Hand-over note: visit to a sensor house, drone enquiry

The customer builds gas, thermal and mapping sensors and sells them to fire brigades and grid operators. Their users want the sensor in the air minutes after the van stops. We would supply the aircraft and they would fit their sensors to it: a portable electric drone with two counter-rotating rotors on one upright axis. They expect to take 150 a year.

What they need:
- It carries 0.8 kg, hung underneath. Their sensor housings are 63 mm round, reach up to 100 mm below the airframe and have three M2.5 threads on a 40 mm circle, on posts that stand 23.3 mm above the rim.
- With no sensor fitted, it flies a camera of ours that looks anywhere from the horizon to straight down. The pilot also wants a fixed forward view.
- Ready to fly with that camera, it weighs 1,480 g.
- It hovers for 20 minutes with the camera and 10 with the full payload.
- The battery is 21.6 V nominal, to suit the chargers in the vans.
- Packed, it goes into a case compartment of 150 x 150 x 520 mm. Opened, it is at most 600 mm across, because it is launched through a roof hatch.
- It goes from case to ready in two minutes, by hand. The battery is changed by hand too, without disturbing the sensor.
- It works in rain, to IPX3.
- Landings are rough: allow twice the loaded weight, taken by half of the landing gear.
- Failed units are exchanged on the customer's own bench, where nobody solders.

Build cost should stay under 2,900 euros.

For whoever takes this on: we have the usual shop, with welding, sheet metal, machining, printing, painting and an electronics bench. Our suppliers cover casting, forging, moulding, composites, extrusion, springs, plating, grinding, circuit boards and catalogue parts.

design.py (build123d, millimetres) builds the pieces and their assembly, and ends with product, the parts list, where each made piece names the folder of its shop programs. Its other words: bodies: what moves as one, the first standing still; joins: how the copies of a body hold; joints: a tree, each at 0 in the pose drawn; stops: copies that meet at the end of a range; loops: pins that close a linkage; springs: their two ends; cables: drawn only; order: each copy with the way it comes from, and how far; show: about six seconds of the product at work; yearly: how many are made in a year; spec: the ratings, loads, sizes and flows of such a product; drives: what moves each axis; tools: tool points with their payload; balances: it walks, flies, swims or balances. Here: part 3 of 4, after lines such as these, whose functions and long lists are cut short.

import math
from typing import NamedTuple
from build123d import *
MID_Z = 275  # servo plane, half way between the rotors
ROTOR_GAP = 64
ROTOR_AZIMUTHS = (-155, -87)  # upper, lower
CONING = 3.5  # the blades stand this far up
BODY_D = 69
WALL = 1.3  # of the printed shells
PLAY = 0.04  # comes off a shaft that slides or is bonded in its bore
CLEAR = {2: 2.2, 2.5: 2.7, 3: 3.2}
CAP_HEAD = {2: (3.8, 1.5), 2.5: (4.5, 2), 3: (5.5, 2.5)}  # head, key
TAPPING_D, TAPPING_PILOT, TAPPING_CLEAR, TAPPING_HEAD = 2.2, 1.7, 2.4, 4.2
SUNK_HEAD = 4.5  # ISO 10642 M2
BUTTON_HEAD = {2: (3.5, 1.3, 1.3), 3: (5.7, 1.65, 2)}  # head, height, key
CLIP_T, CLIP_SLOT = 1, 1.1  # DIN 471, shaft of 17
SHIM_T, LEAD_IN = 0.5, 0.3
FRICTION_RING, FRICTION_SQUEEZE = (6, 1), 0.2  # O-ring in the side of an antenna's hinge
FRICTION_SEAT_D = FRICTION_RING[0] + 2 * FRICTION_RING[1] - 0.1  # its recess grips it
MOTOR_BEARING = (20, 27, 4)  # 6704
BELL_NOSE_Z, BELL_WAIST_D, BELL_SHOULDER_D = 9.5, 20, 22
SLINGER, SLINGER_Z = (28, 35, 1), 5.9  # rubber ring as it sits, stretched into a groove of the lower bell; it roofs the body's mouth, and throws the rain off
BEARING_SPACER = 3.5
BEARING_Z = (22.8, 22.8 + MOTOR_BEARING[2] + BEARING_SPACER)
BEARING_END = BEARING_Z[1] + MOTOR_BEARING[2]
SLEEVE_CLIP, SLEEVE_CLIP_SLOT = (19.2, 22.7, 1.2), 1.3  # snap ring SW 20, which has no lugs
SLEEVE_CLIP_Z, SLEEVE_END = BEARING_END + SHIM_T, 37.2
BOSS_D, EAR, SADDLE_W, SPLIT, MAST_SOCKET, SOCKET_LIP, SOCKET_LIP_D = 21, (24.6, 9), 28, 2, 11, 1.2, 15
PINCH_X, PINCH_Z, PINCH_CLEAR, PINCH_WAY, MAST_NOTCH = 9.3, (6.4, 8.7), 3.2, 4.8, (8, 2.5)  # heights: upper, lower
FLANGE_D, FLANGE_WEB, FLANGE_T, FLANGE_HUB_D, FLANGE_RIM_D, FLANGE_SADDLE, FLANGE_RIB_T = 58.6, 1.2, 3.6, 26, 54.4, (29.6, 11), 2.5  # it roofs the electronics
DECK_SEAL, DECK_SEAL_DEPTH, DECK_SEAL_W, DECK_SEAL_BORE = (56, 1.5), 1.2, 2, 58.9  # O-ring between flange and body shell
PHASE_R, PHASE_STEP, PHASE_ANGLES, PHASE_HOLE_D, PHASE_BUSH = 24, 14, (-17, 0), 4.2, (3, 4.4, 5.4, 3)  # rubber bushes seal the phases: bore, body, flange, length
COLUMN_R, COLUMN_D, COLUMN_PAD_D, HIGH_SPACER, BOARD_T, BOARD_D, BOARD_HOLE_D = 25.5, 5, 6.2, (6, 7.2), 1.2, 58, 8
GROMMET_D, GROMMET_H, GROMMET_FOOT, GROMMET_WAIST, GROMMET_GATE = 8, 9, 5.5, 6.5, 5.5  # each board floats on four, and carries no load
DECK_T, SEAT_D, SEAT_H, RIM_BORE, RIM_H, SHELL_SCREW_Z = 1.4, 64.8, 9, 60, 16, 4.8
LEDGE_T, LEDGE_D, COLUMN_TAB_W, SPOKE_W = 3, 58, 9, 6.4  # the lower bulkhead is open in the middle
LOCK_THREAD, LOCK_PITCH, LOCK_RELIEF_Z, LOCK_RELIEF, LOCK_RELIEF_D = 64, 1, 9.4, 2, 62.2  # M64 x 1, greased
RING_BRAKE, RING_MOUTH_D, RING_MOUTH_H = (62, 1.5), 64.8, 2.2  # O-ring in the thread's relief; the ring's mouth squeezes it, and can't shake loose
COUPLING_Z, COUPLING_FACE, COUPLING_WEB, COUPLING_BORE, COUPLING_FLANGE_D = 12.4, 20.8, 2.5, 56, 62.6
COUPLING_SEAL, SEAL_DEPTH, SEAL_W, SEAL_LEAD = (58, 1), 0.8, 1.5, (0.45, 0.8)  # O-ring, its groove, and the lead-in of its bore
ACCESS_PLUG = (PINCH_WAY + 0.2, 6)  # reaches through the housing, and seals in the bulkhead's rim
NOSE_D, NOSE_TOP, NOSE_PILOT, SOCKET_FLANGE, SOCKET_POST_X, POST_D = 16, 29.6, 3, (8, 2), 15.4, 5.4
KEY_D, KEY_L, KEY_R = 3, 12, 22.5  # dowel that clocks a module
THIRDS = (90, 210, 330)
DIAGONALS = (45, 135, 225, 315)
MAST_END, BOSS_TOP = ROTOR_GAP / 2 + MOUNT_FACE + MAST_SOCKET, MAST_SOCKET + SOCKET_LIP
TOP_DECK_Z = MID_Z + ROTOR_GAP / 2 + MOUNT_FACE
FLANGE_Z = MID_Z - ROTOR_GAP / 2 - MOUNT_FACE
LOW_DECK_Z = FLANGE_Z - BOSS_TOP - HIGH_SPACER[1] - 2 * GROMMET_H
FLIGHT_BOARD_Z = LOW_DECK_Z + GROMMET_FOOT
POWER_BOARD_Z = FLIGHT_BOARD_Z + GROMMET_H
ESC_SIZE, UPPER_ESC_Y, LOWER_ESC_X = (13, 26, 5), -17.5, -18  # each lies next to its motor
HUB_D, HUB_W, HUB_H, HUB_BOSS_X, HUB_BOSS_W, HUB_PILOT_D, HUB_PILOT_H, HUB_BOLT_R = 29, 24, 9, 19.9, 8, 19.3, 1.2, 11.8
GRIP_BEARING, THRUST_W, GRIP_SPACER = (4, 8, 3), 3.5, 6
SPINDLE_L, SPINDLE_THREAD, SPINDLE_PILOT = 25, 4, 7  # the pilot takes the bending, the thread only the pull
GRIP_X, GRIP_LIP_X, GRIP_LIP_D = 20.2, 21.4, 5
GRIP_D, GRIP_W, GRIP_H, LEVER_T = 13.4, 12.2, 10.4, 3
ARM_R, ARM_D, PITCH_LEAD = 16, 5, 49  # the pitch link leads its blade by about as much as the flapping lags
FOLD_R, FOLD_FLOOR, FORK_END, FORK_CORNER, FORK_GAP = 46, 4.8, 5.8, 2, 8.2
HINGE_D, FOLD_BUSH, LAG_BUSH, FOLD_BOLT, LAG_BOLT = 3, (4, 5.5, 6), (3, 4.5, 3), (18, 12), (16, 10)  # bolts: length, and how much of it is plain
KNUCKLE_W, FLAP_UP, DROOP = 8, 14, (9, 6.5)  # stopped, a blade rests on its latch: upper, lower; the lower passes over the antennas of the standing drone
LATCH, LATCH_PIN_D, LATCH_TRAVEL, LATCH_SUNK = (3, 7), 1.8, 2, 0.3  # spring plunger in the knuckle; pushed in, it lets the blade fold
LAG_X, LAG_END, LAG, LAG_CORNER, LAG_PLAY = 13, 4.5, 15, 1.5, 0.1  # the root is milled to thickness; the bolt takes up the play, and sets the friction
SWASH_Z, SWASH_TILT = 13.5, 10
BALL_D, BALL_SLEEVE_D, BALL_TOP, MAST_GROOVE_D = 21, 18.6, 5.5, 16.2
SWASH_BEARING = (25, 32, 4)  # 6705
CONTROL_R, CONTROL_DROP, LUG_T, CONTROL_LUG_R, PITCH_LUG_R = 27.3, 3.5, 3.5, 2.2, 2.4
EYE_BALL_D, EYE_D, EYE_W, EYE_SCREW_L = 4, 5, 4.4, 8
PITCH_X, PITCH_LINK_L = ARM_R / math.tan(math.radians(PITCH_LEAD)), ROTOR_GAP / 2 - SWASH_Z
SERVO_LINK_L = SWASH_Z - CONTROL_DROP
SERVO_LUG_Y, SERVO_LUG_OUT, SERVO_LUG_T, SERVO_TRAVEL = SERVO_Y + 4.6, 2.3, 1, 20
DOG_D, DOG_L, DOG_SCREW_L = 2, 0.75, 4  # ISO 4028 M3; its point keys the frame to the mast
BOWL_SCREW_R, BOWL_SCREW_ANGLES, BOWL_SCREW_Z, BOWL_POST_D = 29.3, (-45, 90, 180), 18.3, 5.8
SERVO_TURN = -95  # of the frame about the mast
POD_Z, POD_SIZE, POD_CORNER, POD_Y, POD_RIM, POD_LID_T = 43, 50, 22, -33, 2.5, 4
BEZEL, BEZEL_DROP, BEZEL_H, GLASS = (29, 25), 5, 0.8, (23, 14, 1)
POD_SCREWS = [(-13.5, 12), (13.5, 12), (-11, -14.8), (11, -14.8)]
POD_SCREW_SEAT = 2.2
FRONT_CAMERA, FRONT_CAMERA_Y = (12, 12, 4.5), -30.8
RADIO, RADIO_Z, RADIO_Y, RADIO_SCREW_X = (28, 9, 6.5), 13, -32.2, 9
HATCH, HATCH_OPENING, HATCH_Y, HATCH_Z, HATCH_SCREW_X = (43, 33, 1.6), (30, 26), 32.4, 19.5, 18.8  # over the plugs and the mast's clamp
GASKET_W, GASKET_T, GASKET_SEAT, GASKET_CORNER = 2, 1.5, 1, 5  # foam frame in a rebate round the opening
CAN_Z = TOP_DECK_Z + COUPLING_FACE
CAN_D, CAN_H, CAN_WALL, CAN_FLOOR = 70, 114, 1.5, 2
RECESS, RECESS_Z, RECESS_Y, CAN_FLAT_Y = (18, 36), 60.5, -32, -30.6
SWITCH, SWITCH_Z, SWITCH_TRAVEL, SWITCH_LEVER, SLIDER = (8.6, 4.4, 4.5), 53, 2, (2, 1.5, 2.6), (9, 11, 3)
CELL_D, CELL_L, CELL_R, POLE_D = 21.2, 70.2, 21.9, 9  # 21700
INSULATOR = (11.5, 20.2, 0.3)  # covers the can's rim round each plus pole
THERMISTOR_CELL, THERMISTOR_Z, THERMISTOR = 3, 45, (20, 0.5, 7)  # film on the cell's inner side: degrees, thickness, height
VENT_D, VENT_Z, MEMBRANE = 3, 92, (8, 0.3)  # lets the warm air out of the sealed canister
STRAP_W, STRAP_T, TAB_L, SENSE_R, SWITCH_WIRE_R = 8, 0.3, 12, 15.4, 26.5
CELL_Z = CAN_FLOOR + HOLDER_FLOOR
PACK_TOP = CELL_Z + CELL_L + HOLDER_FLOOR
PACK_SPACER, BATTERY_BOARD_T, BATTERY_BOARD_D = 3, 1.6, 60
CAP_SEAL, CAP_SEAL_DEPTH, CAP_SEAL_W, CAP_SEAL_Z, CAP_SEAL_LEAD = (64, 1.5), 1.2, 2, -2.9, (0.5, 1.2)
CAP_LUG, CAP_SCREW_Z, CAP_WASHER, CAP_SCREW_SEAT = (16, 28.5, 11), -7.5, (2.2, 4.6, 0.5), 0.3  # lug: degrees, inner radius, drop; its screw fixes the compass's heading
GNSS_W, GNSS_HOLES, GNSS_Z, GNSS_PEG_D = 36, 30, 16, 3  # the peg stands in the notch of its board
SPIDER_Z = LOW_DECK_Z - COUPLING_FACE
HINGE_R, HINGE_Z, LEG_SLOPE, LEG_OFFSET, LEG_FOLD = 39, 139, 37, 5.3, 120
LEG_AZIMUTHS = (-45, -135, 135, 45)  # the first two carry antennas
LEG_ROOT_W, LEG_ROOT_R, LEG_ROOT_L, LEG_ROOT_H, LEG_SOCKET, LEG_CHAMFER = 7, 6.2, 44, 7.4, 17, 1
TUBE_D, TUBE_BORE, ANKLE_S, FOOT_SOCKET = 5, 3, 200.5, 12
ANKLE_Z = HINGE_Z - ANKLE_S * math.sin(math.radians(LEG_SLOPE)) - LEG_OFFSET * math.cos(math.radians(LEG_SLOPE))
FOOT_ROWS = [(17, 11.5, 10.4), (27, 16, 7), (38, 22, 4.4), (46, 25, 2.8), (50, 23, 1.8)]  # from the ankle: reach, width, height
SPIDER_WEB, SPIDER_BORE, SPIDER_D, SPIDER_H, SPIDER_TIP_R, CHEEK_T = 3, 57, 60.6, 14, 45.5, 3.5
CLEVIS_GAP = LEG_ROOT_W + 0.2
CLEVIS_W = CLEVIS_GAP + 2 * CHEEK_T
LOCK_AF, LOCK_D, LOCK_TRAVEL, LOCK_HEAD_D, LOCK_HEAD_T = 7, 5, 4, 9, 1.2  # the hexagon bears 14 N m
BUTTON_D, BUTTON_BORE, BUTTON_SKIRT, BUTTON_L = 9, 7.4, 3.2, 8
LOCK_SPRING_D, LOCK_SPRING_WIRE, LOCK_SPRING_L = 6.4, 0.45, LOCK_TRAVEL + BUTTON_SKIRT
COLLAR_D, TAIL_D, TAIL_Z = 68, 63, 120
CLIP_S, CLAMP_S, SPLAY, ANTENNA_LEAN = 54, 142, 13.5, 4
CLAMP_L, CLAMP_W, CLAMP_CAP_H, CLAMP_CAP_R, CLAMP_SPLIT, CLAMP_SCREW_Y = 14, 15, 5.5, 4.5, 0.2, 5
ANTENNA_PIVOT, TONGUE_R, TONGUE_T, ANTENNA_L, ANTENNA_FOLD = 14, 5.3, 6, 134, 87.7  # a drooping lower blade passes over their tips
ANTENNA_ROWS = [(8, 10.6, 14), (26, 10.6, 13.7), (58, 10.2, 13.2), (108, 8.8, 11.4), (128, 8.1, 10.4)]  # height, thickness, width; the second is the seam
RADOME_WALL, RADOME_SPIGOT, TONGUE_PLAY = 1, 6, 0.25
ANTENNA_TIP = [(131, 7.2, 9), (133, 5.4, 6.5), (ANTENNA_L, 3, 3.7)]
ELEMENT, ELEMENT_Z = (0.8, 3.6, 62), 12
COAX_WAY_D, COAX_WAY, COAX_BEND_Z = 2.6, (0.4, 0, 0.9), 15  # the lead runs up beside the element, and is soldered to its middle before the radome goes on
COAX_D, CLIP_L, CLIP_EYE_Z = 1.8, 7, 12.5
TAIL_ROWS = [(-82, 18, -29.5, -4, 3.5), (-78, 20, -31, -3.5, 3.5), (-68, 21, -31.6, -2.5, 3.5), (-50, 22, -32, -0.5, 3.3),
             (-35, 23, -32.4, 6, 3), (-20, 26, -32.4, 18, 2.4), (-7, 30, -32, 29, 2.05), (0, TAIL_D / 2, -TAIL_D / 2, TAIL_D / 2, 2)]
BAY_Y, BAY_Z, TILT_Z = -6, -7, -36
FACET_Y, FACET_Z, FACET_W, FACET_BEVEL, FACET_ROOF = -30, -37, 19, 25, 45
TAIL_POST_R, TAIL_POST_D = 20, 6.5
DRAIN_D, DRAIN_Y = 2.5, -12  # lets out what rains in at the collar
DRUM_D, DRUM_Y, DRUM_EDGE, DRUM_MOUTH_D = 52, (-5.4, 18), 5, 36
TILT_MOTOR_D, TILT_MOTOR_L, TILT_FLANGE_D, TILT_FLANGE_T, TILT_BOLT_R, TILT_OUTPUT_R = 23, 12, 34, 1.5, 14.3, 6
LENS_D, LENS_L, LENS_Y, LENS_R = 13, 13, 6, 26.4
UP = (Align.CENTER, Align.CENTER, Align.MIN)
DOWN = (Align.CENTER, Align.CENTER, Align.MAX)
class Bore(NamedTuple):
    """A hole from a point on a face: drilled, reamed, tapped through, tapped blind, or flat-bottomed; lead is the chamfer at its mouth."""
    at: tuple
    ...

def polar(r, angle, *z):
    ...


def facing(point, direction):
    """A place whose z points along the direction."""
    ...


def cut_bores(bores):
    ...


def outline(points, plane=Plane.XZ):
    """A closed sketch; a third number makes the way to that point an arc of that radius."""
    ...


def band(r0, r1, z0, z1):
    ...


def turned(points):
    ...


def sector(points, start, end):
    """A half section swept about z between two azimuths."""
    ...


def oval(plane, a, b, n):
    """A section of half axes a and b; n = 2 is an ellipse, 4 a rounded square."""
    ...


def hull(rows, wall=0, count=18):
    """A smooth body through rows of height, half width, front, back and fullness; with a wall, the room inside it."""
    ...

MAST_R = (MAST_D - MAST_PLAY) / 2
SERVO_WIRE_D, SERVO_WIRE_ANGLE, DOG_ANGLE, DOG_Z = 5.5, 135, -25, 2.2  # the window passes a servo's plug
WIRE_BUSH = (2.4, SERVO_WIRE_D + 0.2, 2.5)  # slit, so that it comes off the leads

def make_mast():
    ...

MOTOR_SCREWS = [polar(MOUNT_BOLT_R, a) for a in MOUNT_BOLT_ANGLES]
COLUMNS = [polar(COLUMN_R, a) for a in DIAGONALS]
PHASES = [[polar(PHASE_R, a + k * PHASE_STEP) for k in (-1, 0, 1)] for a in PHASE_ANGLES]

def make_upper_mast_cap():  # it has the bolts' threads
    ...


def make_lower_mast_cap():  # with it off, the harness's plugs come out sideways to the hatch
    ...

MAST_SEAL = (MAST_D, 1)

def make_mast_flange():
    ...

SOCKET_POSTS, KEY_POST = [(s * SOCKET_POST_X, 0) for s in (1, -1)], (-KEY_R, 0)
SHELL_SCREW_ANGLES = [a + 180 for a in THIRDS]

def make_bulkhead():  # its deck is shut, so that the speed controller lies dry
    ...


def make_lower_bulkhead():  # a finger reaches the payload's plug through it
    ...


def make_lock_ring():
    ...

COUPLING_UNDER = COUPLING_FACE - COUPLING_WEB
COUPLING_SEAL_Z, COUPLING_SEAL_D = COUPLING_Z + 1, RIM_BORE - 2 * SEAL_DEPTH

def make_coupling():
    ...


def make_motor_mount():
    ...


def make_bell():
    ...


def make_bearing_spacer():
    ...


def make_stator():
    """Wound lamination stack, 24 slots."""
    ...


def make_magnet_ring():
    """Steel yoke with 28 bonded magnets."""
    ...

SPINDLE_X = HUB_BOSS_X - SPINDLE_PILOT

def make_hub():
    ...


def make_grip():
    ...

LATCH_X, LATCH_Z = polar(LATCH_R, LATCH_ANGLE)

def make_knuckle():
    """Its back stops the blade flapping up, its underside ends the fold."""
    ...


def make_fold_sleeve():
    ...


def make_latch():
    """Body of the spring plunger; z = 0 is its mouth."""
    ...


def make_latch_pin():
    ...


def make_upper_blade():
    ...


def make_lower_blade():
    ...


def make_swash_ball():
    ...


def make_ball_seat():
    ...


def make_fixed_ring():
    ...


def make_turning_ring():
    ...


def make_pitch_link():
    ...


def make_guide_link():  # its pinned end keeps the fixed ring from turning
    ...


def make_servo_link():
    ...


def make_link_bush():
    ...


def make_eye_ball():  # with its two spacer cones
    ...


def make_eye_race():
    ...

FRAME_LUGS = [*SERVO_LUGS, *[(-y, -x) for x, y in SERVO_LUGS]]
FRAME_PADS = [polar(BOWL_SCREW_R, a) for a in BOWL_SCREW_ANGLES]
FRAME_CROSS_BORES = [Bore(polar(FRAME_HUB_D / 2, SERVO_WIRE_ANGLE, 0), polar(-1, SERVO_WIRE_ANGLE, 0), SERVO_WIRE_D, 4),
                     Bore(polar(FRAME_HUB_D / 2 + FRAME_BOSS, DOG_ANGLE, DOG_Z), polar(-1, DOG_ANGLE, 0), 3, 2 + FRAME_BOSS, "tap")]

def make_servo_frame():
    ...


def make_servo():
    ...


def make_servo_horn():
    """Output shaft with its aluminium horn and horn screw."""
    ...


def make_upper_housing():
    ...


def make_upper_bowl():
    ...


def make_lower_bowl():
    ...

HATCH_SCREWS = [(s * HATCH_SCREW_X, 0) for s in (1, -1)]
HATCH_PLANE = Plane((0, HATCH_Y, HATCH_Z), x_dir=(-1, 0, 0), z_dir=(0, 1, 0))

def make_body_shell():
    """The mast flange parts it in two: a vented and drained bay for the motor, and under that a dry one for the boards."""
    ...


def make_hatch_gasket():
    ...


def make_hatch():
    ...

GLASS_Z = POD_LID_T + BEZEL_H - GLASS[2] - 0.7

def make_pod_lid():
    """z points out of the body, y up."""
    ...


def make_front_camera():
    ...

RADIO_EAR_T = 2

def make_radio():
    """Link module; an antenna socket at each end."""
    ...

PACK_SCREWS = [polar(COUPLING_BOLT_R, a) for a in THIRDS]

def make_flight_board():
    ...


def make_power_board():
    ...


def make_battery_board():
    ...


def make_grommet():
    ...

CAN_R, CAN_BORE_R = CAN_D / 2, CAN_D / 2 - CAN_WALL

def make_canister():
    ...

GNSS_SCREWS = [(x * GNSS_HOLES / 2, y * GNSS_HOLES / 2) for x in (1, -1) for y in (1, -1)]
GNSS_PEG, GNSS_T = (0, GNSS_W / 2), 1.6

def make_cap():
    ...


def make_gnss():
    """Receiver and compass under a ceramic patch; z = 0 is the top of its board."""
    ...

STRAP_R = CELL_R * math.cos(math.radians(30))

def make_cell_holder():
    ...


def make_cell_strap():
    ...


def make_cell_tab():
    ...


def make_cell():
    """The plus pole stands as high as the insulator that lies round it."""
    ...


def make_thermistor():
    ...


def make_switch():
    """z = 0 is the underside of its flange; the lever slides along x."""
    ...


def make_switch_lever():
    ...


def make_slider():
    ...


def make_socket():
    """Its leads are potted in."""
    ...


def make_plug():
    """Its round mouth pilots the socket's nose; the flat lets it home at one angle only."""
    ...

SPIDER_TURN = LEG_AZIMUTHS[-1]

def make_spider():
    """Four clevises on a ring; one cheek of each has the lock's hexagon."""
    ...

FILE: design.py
def make_collar():
    height, slot_z = SPIDER_Z - TAIL_Z - 0.1, SPIDER_Z - TAIL_Z - SPIDER_H
    with BuildPart() as collar:
        revolve(outline([(TAIL_D / 2 - WALL, 0), (TAIL_D / 2 - 0.3, 0), (TAIL_D / 2, 0.4), (COLLAR_D / 2, height), (COLLAR_D / 2 - WALL, height)]), Axis.Z)
        for angle in LEG_AZIMUTHS:
            for side in (1, -1):  # gussets under the cheeks
                plane = Plane.XZ.rotated((0, 0, angle)).offset(side * (CLEVIS_GAP + CHEEK_T) / 2)
                extrude(outline([(TAIL_D / 2 - 1, 1), (COLLAR_D / 2 + 3, slot_z - 1), (COLLAR_D / 2 + 3, slot_z), (TAIL_D / 2 - 0.2, slot_z)], plane), CHEEK_T / 2, both=True)
        with BuildSketch(Plane.XY.offset(slot_z)):
            for angle in LEG_AZIMUTHS[:2]:
                Rectangle(2 * COLLAR_D, CLEVIS_W + 0.6, rotation=angle)
        extrude(amount=SPIDER_H, mode=Mode.SUBTRACT)
    return collar.part


LEG_PIN_BORE = Bore((0, LEG_ROOT_W / 2, 0), (0, -1, 0), LOCK_D, LEG_ROOT_W, "ream")
LEG_HEXAGON_DEPTH = LEG_ROOT_W / 2 + 0.2
LEG_TUBE_BORE = Bore((LEG_ROOT_L, 0, -LEG_OFFSET), (-1, 0, 0), TUBE_D + 0.1, LEG_SOCKET + 0.5)
LEG_WINDOWS = [Bore((x, LEG_ROOT_W / 2, z - LEG_OFFSET), (0, -1, 0), d, LEG_ROOT_W) for x, z, d in ((9, 2.2, 5), (15.5, 1, 4), (21, 0.3, 3))]


def make_leg_root():
    """x runs from the hinge along the leg. The heel stops the leg when spread, the flat on its back when folded."""
    r, under, over = LEG_ROOT_R - 0.03, -LEG_OFFSET - LEG_ROOT_H / 2, LEG_ROOT_H / 2 - LEG_OFFSET
    heel, back = Vector(polar(r, 180 + LEG_SLOPE)), Vector(polar(r, 180 + LEG_SLOPE - LEG_FOLD))
    heel_end, back_end = heel + polar(6, LEG_SLOPE - 90), back + polar(4, 90 + LEG_SLOPE - LEG_FOLD)
    with BuildPart() as root:
        with BuildSketch(Plane.XZ) as side:
            Polygon(heel, heel_end, (3, under), (LEG_ROOT_L, under), (LEG_ROOT_L, over), (LEG_ROOT_L / 2, over), back_end, back, align=None)
            Circle(r)
            fillet(side.vertices().sort_by_distance((LEG_ROOT_L / 2, over, 0))[0], 20)
        extrude(amount=LEG_ROOT_W / 2, both=True)
        chamfer([e for f in root.faces().filter_by(Axis.Y) for e in f.edges()], LEG_CHAMFER)
        with BuildSketch(Plane.XZ.offset(LEG_ROOT_W / 2)):
            RegularPolygon(LOCK_AF / 2 + 0.01, 6, major_radius=False, rotation=LEG_SLOPE)
        extrude(amount=-LEG_HEXAGON_DEPTH, mode=Mode.SUBTRACT)
        cut_bores([LEG_PIN_BORE, LEG_TUBE_BORE, *LEG_WINDOWS])
    return root.part


LOCK_SHOULDER = CLEVIS_W / 2 + LOCK_SPRING_L
LOCK_END = LOCK_SHOULDER + BUTTON_L - BUTTON_SKIRT

LOCK_R, LOCK_FLAT_R = (LOCK_D - PLAY) / 2, LOCK_AF / 2 - 0.01
LOCK_PROFILE = [(0, -CLEVIS_W / 2 - LOCK_HEAD_T), (LOCK_HEAD_D / 2 - 0.3, -CLEVIS_W / 2 - LOCK_HEAD_T), (LOCK_HEAD_D / 2, 0.3 - CLEVIS_W / 2 - LOCK_HEAD_T),
                (LOCK_HEAD_D / 2, 0), (LOCK_R, 0), (LOCK_R, LOCK_SHOULDER - 0.3), (LOCK_R - 0.3, LOCK_SHOULDER), (1.5, LOCK_SHOULDER), (1.5, LOCK_END - 0.4), (1.1, LOCK_END), (0, LOCK_END)]
LOCK_RELIEF_W, LOCK_NECK_D = 1.1, 2.3


def make_lock_pin():
    """Its hexagon joins root and cheek, and carries the landing; pushed out of the root, it leaves the leg turning on the round."""
    with BuildPart() as pin:
        revolve(outline(LOCK_PROFILE), Axis.Z)
        revolve(outline(band(LOCK_NECK_D / 2, 2, LOCK_SHOULDER, LOCK_SHOULDER + LOCK_RELIEF_W)), Axis.Z, mode=Mode.SUBTRACT)
        with BuildSketch():
            Circle(LOCK_HEAD_D)
            RegularPolygon(LOCK_FLAT_R, 6, major_radius=False, mode=Mode.SUBTRACT)
        extrude(amount=-CLEVIS_W / 2, mode=Mode.SUBTRACT)
    return pin.part


BUTTON_PROFILE = [(BUTTON_BORE / 2, 0), (BUTTON_D / 2, 0), (BUTTON_D / 2, BUTTON_L - 0.8), (BUTTON_D / 2 - 0.8, BUTTON_L), (1.5, BUTTON_L), (1.5, BUTTON_SKIRT), (BUTTON_BORE / 2, BUTTON_SKIRT)]


def make_lock_button():
    return turned(BUTTON_PROFILE)


def make_lock_spring():
    return turned(band(LOCK_SPRING_D / 2 - LOCK_SPRING_WIRE, LOCK_SPRING_D / 2, 0, LOCK_SPRING_L))


def make_foot():
    """The origin is the mouth of the socket."""
    down = (polar(1, LEG_SLOPE)[0], 0, -polar(1, LEG_SLOPE)[1])
    ankle = [oval(Plane(Vector(down) * s, x_dir=(0, 1, 0), z_dir=down), r, r, 2) for s, r in ((0, 3.7), (9, 4.4))]
    sole = [oval(Plane((x, 0, h / 2 - 0.5 - ANKLE_Z), x_dir=(0, 1, 0), z_dir=(1, 0, 0)), w / 2, h / 2 + 0.5, 2.6) for x, w, h in FOOT_ROWS]
    with BuildPart() as foot:
        loft([*ankle, *sole])
        split(bisect_by=Plane.XY.offset(-ANKLE_Z))
        cut_bores([Bore((0, 0, 0), down, TUBE_D + 0.15, FOOT_SOCKET)])
    return foot.part


# ================================================================ antennas
COAX_X, FEED_Z = -(ELEMENT[0] + COAX_D) / 2, ELEMENT_Z + ELEMENT[2] / 2
ANTENNA_GAP = TONGUE_T + 2 * TONGUE_PLAY
ANTENNA_RING_Y = (ANTENNA_GAP - FRICTION_RING[1] + FRICTION_SQUEEZE) / 2


def make_antenna_clamp():
    with BuildPart() as clamp:
        extrude(outline([(-CLAMP_L / 2, CLAMP_SPLIT), (CLAMP_L / 2, CLAMP_SPLIT), (CLAMP_L / 2, ANTENNA_PIVOT), (0, ANTENNA_PIVOT + CLAMP_L / 2, -CLAMP_L / 2),
                         (2 - CLAMP_L / 2, ANTENNA_PIVOT + CLAMP_L / 2), (-CLAMP_L / 2, ANTENNA_PIVOT + CLAMP_L / 2 - 2)]), CLAMP_W / 2, both=True)
        with Locations((0, 0, ANTENNA_PIVOT - TONGUE_R - 0.03)):
            Box(CLAMP_L, ANTENNA_GAP, CLAMP_L, align=UP, mode=Mode.SUBTRACT)
        cut_bores([Bore((-CLAMP_L / 2, 0, 0), (1, 0, 0), TUBE_D, CLAMP_L), Bore((0, -CLAMP_W / 2, ANTENNA_PIVOT), (0, 1, 0), CLEAR[3], CLAMP_W),
                   *[Bore((0, s * CLAMP_SCREW_Y, 0), (0, 0, 1), TAPPING_PILOT, 8) for s in (1, -1)]])
    return clamp.part


CLAMP_SCREW_SEAT = -3.2


def make_clamp_cap():
    with BuildPart() as cap:
        with Locations((0, 0, -CLAMP_SPLIT)):
            Box(CLAMP_L - 2, CLAMP_W, CLAMP_CAP_H, align=DOWN)
        fillet(cap.faces().sort_by(Axis.Z)[0].edges().filter_by(Axis.Y), CLAMP_CAP_R)
        cut_bores([Bore((-CLAMP_L / 2, 0, 0), (1, 0, 0), TUBE_D, CLAMP_L),
                   *[b for s in (1, -1) for b in (Bore((0, s * CLAMP_SCREW_Y, 0), (0, 0, -1), TAPPING_CLEAR, 8),
                                                  Bore((0, s * CLAMP_SCREW_Y, CLAMP_SCREW_SEAT), (0, 0, -1), TAPPING_HEAD + 1.3, 4))]])
    return cap.part


def antenna_loft(rows, wall=0):
    with BuildPart() as part:
        loft([oval(Plane.XY.offset(z), x / 2 - wall, y / 2 - wall, 2.6) for z, x, y in rows])
    return part.part


def make_antenna():
    """Foot of the radome on a tongue, whose square corner stops it upright."""
    heel = polar(TONGUE_R, 270 - ANTENNA_LEAN)
    corner = (-TONGUE_R, heel[1] + (TONGUE_R + heel[0]) * math.tan(math.radians(ANTENNA_LEAN)))
    seam_z, *seam = ANTENNA_ROWS[1]
    with BuildPart() as antenna:
        add(antenna_loft(ANTENNA_ROWS[:2]))
        add(antenna_loft([(seam_z, *seam), (seam_z + RADOME_SPIGOT, *seam)], RADOME_WALL + 0.15))
        extrude(outline([corner, heel, (TONGUE_R, 0, -TONGUE_R), (TONGUE_R - 0.5, ANTENNA_ROWS[0][0]), (0.5 - TONGUE_R, ANTENNA_ROWS[0][0])]), TONGUE_T / 2, both=True)
        with Locations((0, 0, ELEMENT_Z)):  # slot for the element, and beside it the way for its lead
            Box(ELEMENT[0] + 0.3, ELEMENT[1] + 0.3, ELEMENT[2], align=UP, mode=Mode.SUBTRACT)
        with Locations((COAX_X, 0, COAX_BEND_Z)):
            Sphere(COAX_WAY_D / 2 + 0.1, mode=Mode.SUBTRACT)
        with Locations((COAX_X / 2, 0, ELEMENT_Z)):
            Box(abs(COAX_X), COAX_WAY_D + 0.4, ELEMENT[2], align=UP, mode=Mode.SUBTRACT)
        cut_bores([Bore((0, -TONGUE_T / 2, 0), (0, 1, 0), CLEAR[3], TONGUE_T), *[Bore((COAX_X, 0, COAX_BEND_Z), v, COAX_WAY_D, seam_z) for v in ((0, 0, 1), -Vector(COAX_WAY))],
                   *[Bore((0, s * TONGUE_T / 2, 0), (0, -s, 0), FRICTION_SEAT_D, FRICTION_RING[1] - FRICTION_SQUEEZE - TONGUE_PLAY) for s in (1, -1)]])
    return antenna.part


def make_radome():
    with BuildPart() as radome:
        add(antenna_loft(ANTENNA_ROWS[1:]))
        add(antenna_loft([ANTENNA_ROWS[-1], *ANTENNA_TIP]))
        add(antenna_loft(ANTENNA_ROWS[1:], RADOME_WALL), mode=Mode.SUBTRACT)
    return radome.part


def make_cable_clip():
    with BuildPart() as clip:
        with BuildSketch(Plane.YZ):
            Circle(TUBE_D / 2 + 1.8)
            with Locations((0, CLIP_EYE_Z / 2)):
                SlotCenterToCenter(CLIP_EYE_Z, 6, rotation=90)
            Circle(TUBE_D / 2 + 0.08, mode=Mode.SUBTRACT)
            with Locations((0, CLIP_EYE_Z)):
                Circle(COAX_D / 2 + 0.6, mode=Mode.SUBTRACT)
        extrude(amount=CLIP_L / 2, both=True)
    return clip.part


# ================================================================ tail and camera
TAIL_POST_TOP = SPIDER_Z - SPIDER_WEB - TAIL_Z
TAIL_POSTS = [polar(TAIL_POST_R, a + 180) for a in THIRDS]
TILT_SCREWS = [polar(TILT_BOLT_R, a) for a in THIRDS]
DRUM_SCREWS = [polar(TILT_OUTPUT_R, a) for a in THIRDS]


def facet(wall):
    """What the tail's front is cut back by: a flat between two bevels, under a sloping roof."""
    y, z, (out, back), (forward, up) = FACET_Y + wall, FACET_Z + wall / 2, polar(TAIL_D / 3, FACET_BEVEL), polar(TAIL_D / 3, FACET_ROOF)
    half = [(FACET_W / 2, y), (FACET_W / 2 + out, y + back), (FACET_W / 2 + out, y - forward)]
    floor = TAIL_ROWS[0][0] - 1
    with BuildPart() as cut:
        extrude(outline([*half, *[(-u, v) for u, v in half[::-1]]], Plane.XY.offset(floor)), -floor, dir=(0, 0, 1))
        extrude(outline([(y - forward, z + up), (y + forward, z - up), (y + forward, 1), (y - forward, 1)], Plane.YZ), TAIL_D, both=True, mode=Mode.SUBTRACT)
    return cut.part


def make_tail():
    size = 2 * TAIL_D + 50
    with BuildPart() as room:
        add(hull([(TAIL_ROWS[0][0] + WALL, *TAIL_ROWS[0][1:]), *TAIL_ROWS[1:]], WALL, 14))
        with Locations((0, BAY_Y - WALL, BAY_Z + WALL)):
            Box(size, size, size, align=(Align.CENTER, Align.MIN, Align.MAX), mode=Mode.SUBTRACT)
        add(facet(WALL), mode=Mode.SUBTRACT)
        split(bisect_by=Plane.XY.offset(-2), keep=Keep.BOTTOM)
        with Locations(*[facing((x, BAY_Y, TILT_Z + z), (0, -1, 0)) for x, z in TILT_SCREWS]):
            Cylinder(2.6, 6.5, align=UP, mode=Mode.SUBTRACT)  # bosses for the tilt motor
    with BuildPart() as tail:
        add(hull(TAIL_ROWS, 0, 14))
        with Locations((0, BAY_Y, BAY_Z)):
            Box(size, size, size, align=(Align.CENTER, Align.MIN, Align.MAX), mode=Mode.SUBTRACT)
        add(facet(0), mode=Mode.SUBTRACT)
        Cylinder(TAIL_D / 2 - WALL - 0.15, 2.5, align=UP)
        add(room.part, mode=Mode.SUBTRACT)
        with Locations((0, 0, -3)):
            Cylinder(TAIL_D / 2 - 2 * WALL - 0.15, 6, align=UP, mode=Mode.SUBTRACT)
        with BuildSketch(Plane.XY.offset(BAY_Z + WALL / 2)):  # posts up to the spider
            with Locations(*TAIL_POSTS):
                Circle(TAIL_POST_D / 2)
        extrude(amount=TAIL_POST_TOP - BAY_Z - WALL / 2)
        extrude(outline([(BAY_Y - WALL / 2, -20), (BAY_Y - WALL / 2, -2), (FACET_Y - 0.9, -2), (FACET_Y - 1.5, -20), (-TAIL_POST_R, -10)], Plane.YZ), 1.5, both=True)
        cut_bores([*[b for p in TAIL_POSTS for b in (Bore((*p, TAIL_POST_TOP), (0, 0, -1), 3.5, 4), Bore((*p, TAIL_POST_TOP), (0, 0, -1), CLEAR[2.5], 7))],
                   *[Bore((x, BAY_Y, TILT_Z + z), (0, -1, 0), TAPPING_PILOT, 8) for x, z in TILT_SCREWS], Bore((0, BAY_Y, TILT_Z), (0, -1, 0), 9, 3),
                   Bore((0, DRAIN_Y, TAIL_ROWS[0][0]), (0, 0, 1), DRAIN_D, 2 * WALL)])
    return tail.part


def make_tilt_stator():
    """Gimbal motor with encoder and driver; z = 0 is its mounting face, and its shaft is hollow."""
    with BuildPart() as stator:
        Cylinder(TILT_FLANGE_D / 2, TILT_FLANGE_T, align=UP)
        Cylinder(TILT_MOTOR_D / 2 - 2, TILT_MOTOR_L - 3.5, align=UP)
        cut_bores([Bore((0, 0, 0), (0, 0, 1), 5, TILT_MOTOR_L), *[Bore((*p, 0), (0, 0, 1), TAPPING_CLEAR, TILT_FLANGE_T) for p in TILT_SCREWS]])
    return stator.part


def make_tilt_rotor():
    with BuildPart() as rotor:
        with Locations((0, 0, TILT_FLANGE_T + 0.5)):
            Cylinder(TILT_MOTOR_D / 2, TILT_MOTOR_L - TILT_FLANGE_T - 0.5, align=UP)
        Cylinder(TILT_MOTOR_D / 2 - 1.95, TILT_MOTOR_L - 3.45, align=UP, mode=Mode.SUBTRACT)
        cut_bores([Bore((0, 0, 0), (0, 0, 1), 5, TILT_MOTOR_L), *[Bore((*p, TILT_MOTOR_L), (0, 0, -1), 2, 3.4) for p in DRUM_SCREWS]])
    return rotor.part


DRUM_WEB = 3.2


def make_camera_drum():
    """z is the tilt axis, from the motor's mounting face; the lens looks along x."""
    r, (z0, z1), e = DRUM_D / 2, (y - BAY_Y for y in DRUM_Y), DRUM_EDGE
    with BuildPart() as drum:
        revolve(outline([(DRUM_MOUTH_D / 2, z0), (r - 2, z0), (r, z0 + 2), (r, z1 - e), (r - e, z1, -e), (0, z1), (0, z1 - WALL), (r - e, z1 - WALL),
                         (r - WALL, z1 - e, e - WALL), (r - WALL, z0 + 7), (DRUM_MOUTH_D / 2, z0 + 0.8)]), Axis.Z)
        with Locations((0, 0, TILT_MOTOR_L)):
            Cylinder(TILT_OUTPUT_R + 3.3, z1 - TILT_MOTOR_L - 0.5, align=UP)
        rib = [(TILT_OUTPUT_R + 3, z1 - 7), (r - 0.6, z1 - 7), (r - 0.6, z1 - e), (r - e, z1 - 0.6, 0.6 - e), (TILT_OUTPUT_R + 3, z1 - 0.6)]
        for angle in THIRDS:  # ribs from hub to rim
            extrude(outline(rib, Plane.XZ.rotated((0, 0, angle - 30))), WALL / 2, both=True)
        lens = (LENS_R, 0, LENS_Y - BAY_Y)
        with Locations(facing(lens, (-1, 0, 0))):
            Cylinder(LENS_D / 2 + 1.3, 6, align=UP)
        cut_bores([Bore(lens, (-1, 0, 0), LENS_D + 0.15, 8), Bore((0, 0, TILT_MOTOR_L), (0, 0, 1), 5, 7), Bore((0, 0, TILT_MOTOR_L + 5), (1, 0, 0), 4, 12),
                   *[b for p in DRUM_SCREWS for b in (Bore((*p, TILT_MOTOR_L), (0, 0, 1), CLEAR[2], z1), Bore((*p, TILT_MOTOR_L + DRUM_WEB), (0, 0, 1), 4.2, z1))]])
    return drum.part


def make_tail_camera():
    """z = 0 is the back of its bezel."""
    with BuildPart() as camera:
        Cylinder(LENS_D / 2, LENS_L - 1, align=DOWN)
        Cylinder(LENS_D / 2 + 1.2, 1, align=UP)
        with Locations((0, 0, 1)):
            Cone(3.5, 5.5, 0.6, align=DOWN, mode=Mode.SUBTRACT)
    return camera.part


# ================================================================ standard parts
def tube(bore, outside, length):
    return turned(band(bore / 2, outside / 2, 0, length))


def insert(d, length):
    return turned(band(d / 2, d / 2 + 0.5, -length, 0))


def block(size):
    with BuildPart() as part:
        Box(*size, align=UP)
    return part.part


def screw(profile, key, depth):
    """A turned screw with a hexagon socket in its top."""
    with BuildPart() as part:
        revolve(outline(profile), Axis.Z)
        with BuildSketch(Plane.XY.offset(profile[-1][1])):
            RegularPolygon(key / 2, 6, major_radius=False)
        extrude(amount=-depth, mode=Mode.SUBTRACT)
    return part.part


def shank(d, length):
    return [(0, -length), (0.38 * d, -length), (d / 2, 0.12 * d - length)]


def cap_screw(d, length):
    head, key = CAP_HEAD[d]
    return screw([*shank(d, length), (d / 2, 0), (head / 2, 0), (head / 2, 0.9 * d), (head / 2 - 0.1 * d, d), (0, d)], key, 0.55 * d)


def button_screw(d, length, plain=0):
    """plain: how much of its shank has no thread."""
    head, height, key = BUTTON_HEAD[d]
    neck = [(d / 2, -plain), (d / 2 - 0.015, -plain), (d / 2 - 0.015, 0)] if plain else [(d / 2, 0)]
    return screw([*shank(d, length), *neck, (head / 2, 0), (head / 2, 0.25), (0.65 * key, height, -0.56 * head), (0, height)], key, 0.6 * height)


def sunk_screw(length):
    return screw([*shank(2, length), (1, 1 - SUNK_HEAD / 2), (SUNK_HEAD / 2, 0), (0, 0)], 1.3, 0.8)


def make_dog_screw():
    return screw([(0, -DOG_SCREW_L), (DOG_D / 2, -DOG_SCREW_L), (DOG_D / 2, DOG_L - DOG_SCREW_L), (1.5, DOG_L - DOG_SCREW_L), (1.5, 0), (0, 0)], 1.5, 1.2)


def tapping_screw(length):
    r = TAPPING_D / 2
    with BuildPart() as part:
        revolve(outline([(0, -length), (0.2, -length), (r, 1.76 - length), (r, 0), (TAPPING_HEAD / 2, 0), (TAPPING_HEAD / 2, 1.05), (1.4, 1.8), (0, 1.8)]), Axis.Z)
        with Locations((0, 0, 1.8)):
            for angle in (0, 90):
                Box(2, 0.5, 0.9, rotation=(0, 0, angle), align=DOWN, mode=Mode.SUBTRACT)
    return part.part


def make_spindle():
    """Shoulder screw; z = 0 under its head."""
    r = GRIP_BEARING[0] / 2 - 0.01
    return screw([*shank(3, SPINDLE_L + SPINDLE_THREAD), (1.5, -SPINDLE_L), (r, -SPINDLE_L), (r, 0), (3.5, 0), (3.5, 3), (0, 3)], 2.5, 1.8)


def make_lock_nut():
    with BuildPart() as nut:
        with BuildSketch():
            RegularPolygon(2.75, 6, major_radius=False)
        extrude(amount=2.4)
        Cylinder(2.6, 4, align=UP)
        Cylinder(1.5, 4, align=UP, mode=Mode.SUBTRACT)
    return nut.part


def dowel(d, length):
    return turned([(0, 0), (d / 2 - 0.3, 0), (d / 2, 0.3), (d / 2, length - 0.3), (d / 2 - 0.3, length), (0, length)])


def inner_ring(size):
    bore, outside, width = size
    return tube(bore, bore + 0.3 * (outside - bore), width)


def outer_ring(size):
    """With balls and shields."""
    bore, outside, width = size
    r0, r1, r2 = (bore + 0.3 * (outside - bore)) / 2 + 0.03, (bore + 0.72 * (outside - bore)) / 2, outside / 2
    return turned([(r0, 0.2), (r1, 0.2), (r1, 0), (r2 - 0.15, 0), (r2, 0.15), (r2, width - 0.15), (r2 - 0.15, width), (r1, width), (r1, width - 0.2), (r0, width - 0.2)])


def circlip(groove, back, lug):
    with BuildPart() as clip:
        with BuildSketch():
            with Locations((0, 0.2 * back)):
                Circle(groove / 2 + 0.8 * back)
            Rectangle(8, groove / 2 + lug, align=(Align.CENTER, Align.MAX))
            Circle(groove / 2 + lug, mode=Mode.INTERSECT)
            Circle(groove / 2, mode=Mode.SUBTRACT)
            Rectangle(2.4, groove, align=(Align.CENTER, Align.MAX), mode=Mode.SUBTRACT)
            with Locations(*[(s * 2.6, 0.5 - (groove + lug) / 2) for s in (1, -1)]):
                Circle(0.7, mode=Mode.SUBTRACT)
        extrude(amount=CLIP_T)
    return clip.part


def snap_ring(groove, outside, thickness):
    return sector(band(groove / 2, outside / 2, 0, thickness), 10, 350)


def make_phase_bush():
    """z = 0 is the underside of its flange."""
    bore, body, flange, length = PHASE_BUSH
    return turned([(bore / 2, 0.8 - length), (body / 2 - 0.3, 0.8 - length), (body / 2, 1.3 - length), (body / 2, 0), (flange / 2, 0), (flange / 2, 0.8), (bore / 2, 0.8)])


def o_ring(bore, cord):
    with BuildPart() as ring:
        Torus((bore + cord) / 2, cord / 2)
    return ring.part


def make_access_plug():
    r, length = ACCESS_PLUG[0] / 2, ACCESS_PLUG[1]
    return turned([(0, -length), (r - 0.4, -length), (r, 0.8 - length), (r, 0), (0, 0)])


# ================================================================ places
OVER = Rot(0, 180, 0)
TO_X = Rot(0, 90, 0)  # z along x
TO_Y = Rot(-90, 0, 0)  # z along y
SWAP = Location((0, 0, 0), (1, -1, 0), 180)  # swaps the two servos, and the two swashplates
SIDES = (Location(), OVER)
MID = Pos(0, 0, MID_Z)
MOTORS = [MID * side * Pos(0, 0, ROTOR_GAP / 2) for side in SIDES]
ROTORS = [Rot(0, 0, a) * MID * turn * Pos(0, 0, ROTOR_GAP / 2) for a, turn in zip(ROTOR_AZIMUTHS, (Location(), Rot(180, 0, 0)))]
GRIPS = [rotor * Rot(0, 0, a) for rotor in ROTORS for a in (0, 180)]
KNUCKLES = [Rot(0, 0, a + b) * Pos(FOLD_R, 0, MID_Z + s * ROTOR_GAP / 2) * Rot(0, -CONING, 0) for a, s in zip(ROTOR_AZIMUTHS, (1, -1)) for b in (0, 180)]
BLADES = [k * Pos(LAG_X, 0, 0) for k in KNUCKLES]
LATCHES = [k * Pos(LATCH_X, KNUCKLE_W / 2 - LATCH_SUNK, LATCH_Z) * TO_Y for k in KNUCKLES]
GRIP_STACK = (GRIP_LIP_X + THRUST_W + SHIM_T, GRIP_LIP_X + THRUST_W + SHIM_T + GRIP_BEARING[2] + GRIP_SPACER)
SERVOS = [MID * Rot(0, 0, SERVO_TURN) * turn for turn in (Location(), SWAP)]
SWASHES = [s * Pos(0, 0, SWASH_Z) for s in SERVOS]
TURNING = [r * Pos(0, 0, -PITCH_LINK_L) for r in ROTORS]
PITCH_LINKS = [g * Plane((PITCH_X, ARM_R, 0), x_dir=(0, 0, -1), z_dir=(-1, 0, 0)).location for g in GRIPS]
GUIDE_LINKS = [s * Plane((CONTROL_R, EYE_W / 2, 0), x_dir=(0, 0, 1), z_dir=(0, 1, 0)).location for s in SERVOS]
SERVO_LINKS = [s * Plane((CONTROL_R, -EYE_W / 2, 0), x_dir=(0, 0, -1), z_dir=(0, -1, 0)).location for s in SERVOS]
# ball eyes: four on the turning rings, four on the fixed rings, two on the horns
EYES = [*[p * Pos(PITCH_LINK_L, 0, 0) * OVER for p in PITCH_LINKS], *[p * Pos(SERVO_LINK_L, 0, 0) for p in (*GUIDE_LINKS, *SERVO_LINKS)], *SERVO_LINKS]
DECKS = [Pos(0, 0, TOP_DECK_Z), Pos(0, 0, LOW_DECK_Z) * OVER]
FLANGE = Pos(0, 0, FLANGE_Z) * OVER
BODY = Pos(0, 0, LOW_DECK_Z)
POD = BODY * Plane((0, POD_Y, POD_Z), x_dir=(1, 0, 0), z_dir=(0, -1, 0)).location
HATCH_AT = BODY * HATCH_PLANE.location
GROMMETS = [Pos(*p, z - GROMMET_FOOT) for z in (FLIGHT_BOARD_Z, POWER_BOARD_Z) for p in COLUMNS]
RADIO_AT = BODY * Plane((0, RADIO_Y, RADIO_Z), x_dir=(1, 0, 0), z_dir=(0, -1, 0)).location
CAN = Pos(0, 0, CAN_Z)
CAP = CAN * Pos(0, 0, CAN_H)
CAP_SCREW_AT = CAP * Pos(0, CAN_R - CAP_SCREW_SEAT, CAP_SCREW_Z) * TO_Y
CELLS = [CAN * Pos(*polar(CELL_R, 60 * k, CELL_Z + CELL_L / 2)) * SIDES[k % 2] for k in range(6)]
THERMISTOR_AT = CAN * Rot(0, 0, 60 * (THERMISTOR_CELL - 1)) * Pos(CELL_R, 0, THERMISTOR_Z)
SWITCH_AT = CAN * Plane((0, RECESS_Y, SWITCH_Z), x_dir=(0, 0, 1), z_dir=(0, -1, 0)).location
SLIDER_AT = SWITCH_AT * Pos(-SWITCH_TRAVEL / 2, 0, 0)
BATTERY_BOARD_Z = CAN_Z + PACK_TOP + PACK_SPACER
LEGS = [Rot(0, 0, a) * Pos(HINGE_R, 0, HINGE_Z) for a in LEG_AZIMUTHS]
LOCKS = [leg * TO_Y for leg in LEGS]
ROOTS = [leg * Rot(0, LEG_SLOPE, 0) for leg in LEGS]
TUBES = [root * Pos(0, 0, -LEG_OFFSET) for root in ROOTS]
FEET = [t * Pos(ANKLE_S, 0, 0) * Rot(0, -LEG_SLOPE, 0) for t in TUBES]
CLAMPS = [t * Pos(CLAMP_S, 0, 0) * Rot(s * SPLAY, 0, 0) for t, s in zip(TUBES, (-1, 1))]
CLIPS = [t * Pos(CLIP_S, 0, 0) * Rot(s * SPLAY, 0, 0) for t, s in zip(TUBES, (-1, 1))]
ANTENNAS = [c * Pos(0, 0, ANTENNA_PIVOT) * Rot(0, -ANTENNA_LEAN, 0) for c in CLAMPS]
TAIL = Pos(0, 0, TAIL_Z)
TILT = TAIL * Plane((0, BAY_Y, TILT_Z), x_dir=(-1, 0, 0), z_dir=(0, 1, 0)).location
LENS = TILT * Pos(LENS_R, 0, LENS_Y - BAY_Y) * TO_X


def placed(piece, places):
    return [place * piece for place in places]


if __name__ == "__main__":
    assembly = Compound(children=[
        MID * make_mast(),  # Mast-1
        DECKS[0] * make_bulkhead(),  # Bulkhead-1
        DECKS[1] * make_lower_bulkhead(),  # Lower bulkhead-1
        FLANGE * make_mast_flange(),  # Mast flange-1
        DECKS[0] * Pos(0, 0, PINCH_Z[0]) * Rot(0, 0, 180) * make_upper_mast_cap(),  # Upper mast cap-1
        FLANGE * Pos(0, 0, PINCH_Z[1]) * make_lower_mast_cap(),  # Lower mast cap-1
        *placed(cap_screw(2.5, 16), [p * Pos(s * PINCH_X, EAR[1], z) * TO_Y for p, z in zip((DECKS[0], FLANGE), PINCH_Z) for s in (1, -1)]),  # Pinch bolt
        FLANGE * Pos(0, 0, FLANGE_T / 2) * o_ring(DECK_SEAL_BORE - 2 * DECK_SEAL_DEPTH, DECK_SEAL[1]),  # Deck seal-1
        FLANGE * Pos(0, 0, FLANGE_T / 2) * o_ring(*MAST_SEAL),  # Mast seal-1
        *placed(make_phase_bush(), [p * Pos(*q, z) for p, z, holes in zip((DECKS[0], FLANGE), (DECK_T, FLANGE_WEB), PHASES) for q in holes]),  # Phase bush
        *placed(make_access_plug(), [DECKS[0] * Pos(s * PINCH_X, math.sqrt((BODY_D / 2) ** 2 - PINCH_X ** 2), PINCH_Z[0]) * TO_Y for s in (1, -1)]),  # Access plug
        *placed(make_lock_ring(), DECKS),  # Lock ring
        *placed(o_ring(LOCK_RELIEF_D, RING_BRAKE[1]), [p * Pos(0, 0, LOCK_RELIEF_Z + LOCK_RELIEF / 2) for p in DECKS]),  # Ring brake
        *placed(make_coupling(), DECKS),  # Coupling
        *placed(o_ring(*COUPLING_SEAL), [p * Pos(0, 0, COUPLING_SEAL_Z + SEAL_W / 2) for p in DECKS]),  # Coupling seal
        *placed(dowel(KEY_D, KEY_L), [p * Pos(*KEY_POST, COUPLING_FACE - KEY_L) for p in DECKS]),  # Key dowel
        *placed(make_socket(), DECKS),  # Module socket
        *placed(sunk_screw(6), [p * Pos(*q, RIM_H + SOCKET_FLANGE[1]) for p in DECKS for q in SOCKET_POSTS]),  # Socket screw
        *placed(make_plug(), DECKS),  # Module plug
        *placed(make_motor_mount(), MOTORS),  # Motor mount
        *placed(make_stator(), MOTORS),  # Stator
        *placed(make_bell(), ROTORS),  # Bell
        *placed(make_magnet_ring(), ROTORS),  # Magnet ring
        *placed(outer_ring(MOTOR_BEARING), [p * Pos(0, 0, z) for p in MOTORS for z in BEARING_Z]),  # Motor bearing outer
        *placed(inner_ring(MOTOR_BEARING), [p * Pos(0, 0, z) for p in MOTORS for z in BEARING_Z]),  # Motor bearing inner
        *placed(make_bearing_spacer(), [p * Pos(0, 0, BEARING_Z[1] - BEARING_SPACER) for p in MOTORS]),  # Bearing spacer
        *placed(tube(MOTOR_BEARING[0] + 0.1, BELL_SHOULDER_D, SHIM_T), [p * Pos(0, 0, BEARING_END) for p in ROTORS]),  # Preload washer
        *placed(snap_ring(*SLEEVE_CLIP), [p * Pos(0, 0, SLEEVE_CLIP_Z) for p in ROTORS]),  # Bell circlip
        ROTORS[1] * Pos(0, 0, SLINGER_Z) * tube(*SLINGER),  # Slinger-1
        *placed(cap_screw(2.5, 16), [p * Pos(*q, BOSS_TOP) for p in (DECKS[0], FLANGE) for q in MOTOR_SCREWS]),  # Motor screw
        *placed(make_hub(), ROTORS),  # Hub

        *placed(cap_screw(2.5, 14), [p * Pos(*polar(HUB_BOLT_R, a, -HUB_H / 2)) * OVER for p in ROTORS for a in DIAGONALS]),  # Hub screw
        *placed(make_grip(), GRIPS),  # Grip
        *placed(make_spindle(), [p * Pos(SPINDLE_X + SPINDLE_L, 0, 0) * TO_X for p in GRIPS]),  # Spindle
        *placed(tube(4.2, GRIP_BEARING[1], THRUST_W - 1), [p * Pos(GRIP_LIP_X, 0, 0) * TO_X for p in GRIPS]),  # Thrust bearing seat
        *placed(tube(4, GRIP_BEARING[1] - 0.2, 1), [p * Pos(GRIP_LIP_X + THRUST_W - 1, 0, 0) * TO_X for p in GRIPS]),  # Thrust bearing washer
        *placed(outer_ring(GRIP_BEARING), [p * Pos(x, 0, 0) * TO_X for p in GRIPS for x in GRIP_STACK]),  # Grip bearing outer
        *placed(inner_ring(GRIP_BEARING), [p * Pos(x, 0, 0) * TO_X for p in GRIPS for x in GRIP_STACK]),  # Grip bearing inner
        *placed(tube(4.05, 5.5, SHIM_T), [p * Pos(x, 0, 0) * TO_X for p in GRIPS for x in (GRIP_STACK[0] - SHIM_T, GRIP_STACK[1] + GRIP_BEARING[2])]),  # Grip shim
        *placed(tube(4.05, 5.5, GRIP_SPACER), [p * Pos(GRIP_STACK[1] - GRIP_SPACER, 0, 0) * TO_X for p in GRIPS]),  # Grip spacer
        *placed(make_knuckle(), KNUCKLES),  # Knuckle
        *placed(tube(*FOLD_BUSH), [p * Pos(0, -FOLD_BUSH[2] / 2, 0) * TO_Y for p in KNUCKLES]),  # Fold bush
        *placed(make_fold_sleeve(), [p * TO_Y for p in KNUCKLES]),  # Fold sleeve
        *placed(make_latch(), LATCHES),  # Latch
        *placed(make_latch_pin(), LATCHES),  # Latch pin
        *placed(button_screw(3, *FOLD_BOLT), [p * Pos(0, GRIP_W / 2, 0) * TO_Y for p in KNUCKLES]),  # Fold bolt
        *placed(make_lock_nut(), [p * Pos(0, -GRIP_W / 2, 0) * TO_Y * OVER for p in KNUCKLES]),  # Fold nut
        *placed(make_upper_blade(), BLADES[:2]),  # Upper blade
        *placed(make_lower_blade(), BLADES[2:]),  # Lower blade
        *placed(tube(*LAG_BUSH), [p * Pos(0, 0, -LAG_BUSH[2] / 2) for p in BLADES]),  # Lag bush
        *placed(button_screw(3, *LAG_BOLT), [p * Pos(0, 0, -GRIP_H / 2) * OVER for p in BLADES]),  # Blade bolt
        *placed(make_lock_nut(), [p * Pos(0, 0, GRIP_H / 2) for p in BLADES]),  # Blade nut
        *placed(make_swash_ball(), SWASHES),  # Swash ball
        *placed(circlip(MAST_GROOVE_D, 2.3, 3.8), [p * Pos(0, 0, BALL_TOP) for p in SWASHES]),  # Mast circlip
        *placed(make_ball_seat(), [p * side for p in SWASHES for side in SIDES[::-1]]),  # Ball seat
        *placed(make_fixed_ring(), SWASHES),  # Fixed ring
        *placed(inner_ring(SWASH_BEARING), [p * Pos(0, 0, -SWASH_BEARING[2] / 2) for p in SWASHES]),  # Swash bearing inner
        *placed(outer_ring(SWASH_BEARING), [p * Pos(0, 0, -SWASH_BEARING[2] / 2) for p in SWASHES]),  # Swash bearing outer
        *placed(make_turning_ring(), TURNING),  # Turning ring
        *placed(make_pitch_link(), PITCH_LINKS),  # Pitch link
        *placed(make_guide_link(), GUIDE_LINKS),  # Guide link
        *placed(make_servo_link(), SERVO_LINKS),  # Servo link
        *placed(make_link_bush(), [*PITCH_LINKS, *GUIDE_LINKS]),  # Link bush
        *placed(make_eye_race(), EYES),  # Eye race
        *placed(make_eye_ball(), EYES),  # Eye ball
        *placed(button_screw(2, EYE_SCREW_L), [p * Pos(0, 0, EYE_W / 2) for p in EYES[:8]]),  # Eye screw
        *placed(cap_screw(2, 10), [p * Pos(0, 0, EYE_W / 2) for p in PITCH_LINKS]),  # Arm screw
        *placed(cap_screw(2, 12), [p * Pos(0, 0, EYE_W / 2) for p in SERVO_LINKS]),  # Horn screw
        SERVOS[0] * make_servo_frame(),  # Servo frame-1
        SERVOS[0] * facing(polar(MAST_R + DOG_SCREW_L - DOG_L, DOG_ANGLE, DOG_Z), polar(1, DOG_ANGLE, 0)) * make_dog_screw(),  # Frame set screw-1
        SERVOS[0] * facing(FRAME_CROSS_BORES[0].at, FRAME_CROSS_BORES[0].along) * tube(*WIRE_BUSH),  # Wire bush-1
        *placed(make_servo(), SERVOS),  # Servo
        *placed(make_servo_horn(), SERVOS),  # Servo horn
        *placed(cap_screw(2, 5), [SERVOS[0] * Pos(*p, SERVO_LUG_T / 2) for p in FRAME_LUGS]),  # Servo screw
        SERVOS[0] * make_upper_bowl(),  # Upper bowl-1
        SERVOS[0] * make_lower_bowl(),  # Lower bowl-1
        *placed(cap_screw(2, 16), [SERVOS[0] * Pos(*p, s * BOWL_SCREW_Z) * side for s, side in zip((1, -1), SIDES) for p in FRAME_PADS]),  # Bowl screw
        DECKS[0] * make_upper_housing(),  # Upper housing-1
        BODY * make_body_shell(),  # Body shell-1
        *placed(sunk_screw(5), [p * facing(polar(BODY_D / 2 - 0.05, a, SHELL_SCREW_Z), polar(1, a, 0)) for p in DECKS for a in SHELL_SCREW_ANGLES]),  # Shell screw
        HATCH_AT * Pos(0, 0, -GASKET_SEAT) * make_hatch_gasket(),  # Hatch gasket-1
        HATCH_AT * make_hatch(),  # Hatch-1
        *placed(tapping_screw(6.5), [HATCH_AT * Pos(*p, HATCH[2]) for p in HATCH_SCREWS]),  # Hatch screw
        POD * make_pod_lid(),  # Pod lid-1
        POD * Pos(0, -BEZEL_DROP, GLASS_Z) * block(GLASS),  # Window-1
        POD * Pos(0, -BEZEL_DROP, POD_Y - FRONT_CAMERA_Y) * make_front_camera(),  # Front camera-1
        *placed(tapping_screw(6.5), [POD * Pos(*p, POD_SCREW_SEAT) for p in POD_SCREWS]),  # Pod screw
        RADIO_AT * make_radio(),  # Radio-1
        *placed(tapping_screw(6.5), [RADIO_AT * Pos(s * RADIO_SCREW_X, 0, RADIO_EAR_T) for s in (1, -1)]),  # Radio screw
        Pos(0, 0, FLIGHT_BOARD_Z) * make_flight_board(),  # Flight board-1
        Pos(0, 0, POWER_BOARD_Z) * make_power_board(),  # Power board-1
        *placed(block(ESC_SIZE), [DECKS[0] * Pos(0, UPPER_ESC_Y, DECK_T) * Rot(0, 0, 90), Pos(LOWER_ESC_X, 0, POWER_BOARD_Z + BOARD_T)]),  # Speed controller
        *placed(make_grommet(), GROMMETS),  # Board grommet
        *placed(tube(CLEAR[3], COLUMN_D, 2 * GROMMET_H), [Pos(*p, LOW_DECK_Z) for p in COLUMNS]),  # Low spacer
        *placed(tube(CLEAR[3], *HIGH_SPACER), [Pos(*p, LOW_DECK_Z + 2 * GROMMET_H) for p in COLUMNS]),  # High spacer
        *placed(cap_screw(3, 35), [Pos(*p, LOW_DECK_Z - LEDGE_T) * OVER for p in COLUMNS]),  # Column screw
        CAN * make_canister(),  # Canister-1
        CAN * Pos(0, CAN_R - MEMBRANE[1], VENT_Z) * TO_Y * tube(0, *MEMBRANE),  # Vent membrane-1
        CAP * make_cap(),  # Cap-1
        CAP * Pos(0, 0, CAP_SEAL_Z + CAP_SEAL_W / 2) * o_ring(*CAP_SEAL),  # Cap seal-1
        CAP_SCREW_AT * tube(*CAP_WASHER),  # Cap washer-1
        CAP_SCREW_AT * Pos(0, 0, CAP_WASHER[2]) * tapping_screw(6.5),  # Cap screw-1
        CAP * Pos(0, 0, GNSS_Z) * make_gnss(),  # Satellite receiver-1
        *placed(tapping_screw(6.5), [CAP * Pos(*p, GNSS_Z - GNSS_T) * OVER for p in GNSS_SCREWS]),  # Receiver screw
        *placed(make_cell_holder(), [CAN * Pos(0, 0, CAN_FLOOR), CAN * Pos(0, 0, PACK_TOP) * OVER]),  # Cell holder
        *placed(make_cell(), CELLS),  # Cell
        *placed(tube(*INSULATOR), [p * Pos(0, 0, CELL_L / 2 - INSULATOR[2]) for p in CELLS]),  # Cell insulator
        THERMISTOR_AT * make_thermistor(),  # Thermistor-1
        *placed(make_cell_strap(), [CAN * Pos(*polar(STRAP_R, 30 + 60 * k, CELL_Z + CELL_L if k % 2 else CELL_Z - STRAP_T)) * Rot(0, 0, 120 + 60 * k) for k in range(5)]),  # Cell strap
        *placed(make_cell_tab(), [CAN * Pos(*polar(CELL_R, a, CELL_Z + CELL_L)) * Rot(0, 0, a + b) * Pos((TAB_L - STRAP_W) / 2, 0, 0) for a, b in ((0, 120), (300, -120))]),  # Cell tab
        *placed(tapping_screw(9.5), [DECKS[0] * Pos(*p, COUPLING_UNDER) * OVER for p in PACK_SCREWS]),  # Pack screw
        Pos(0, 0, BATTERY_BOARD_Z) * make_battery_board(),  # Battery board-1
        *placed(tube(2.4, 4.5, PACK_SPACER), [CAN * Pos(*p, PACK_TOP) for p in PACK_SCREWS]),  # Battery spacer
        *placed(tapping_screw(9.5), [Pos(*p, BATTERY_BOARD_Z + BATTERY_BOARD_T) for p in PACK_SCREWS]),  # Battery board screw
        SWITCH_AT * make_switch(),  # Power switch-1
        SLIDER_AT * make_switch_lever(),  # Switch lever-1
        SLIDER_AT * make_slider(),  # Slider-1
        Pos(0, 0, SPIDER_Z) * Rot(0, 0, SPIDER_TURN) * make_spider(),  # Spider-1
        *placed(cap_screw(2.5, 6), [DECKS[1] * Pos(*p, COUPLING_UNDER) * OVER for p in PACK_SCREWS]),  # Spider screw
        TAIL * make_collar(),  # Collar-1
        *placed(make_leg_root(), ROOTS),  # Leg root
        *placed(make_lock_pin(), LOCKS),  # Lock pin
        *placed(make_lock_spring(), [p * Pos(0, 0, CLEVIS_W / 2) for p in LOCKS]),  # Lock spring
        *placed(make_lock_button(), [p * Pos(0, 0, CLEVIS_W / 2 + LOCK_TRAVEL) for p in LOCKS]),  # Lock button
        *placed(tube(TUBE_BORE, TUBE_D, ANKLE_S + FOOT_SOCKET - LEG_ROOT_L + LEG_SOCKET), [p * Pos(LEG_ROOT_L - LEG_SOCKET, 0, 0) * TO_X for p in TUBES]),  # Leg tube
        *placed(make_foot(), FEET),  # Foot
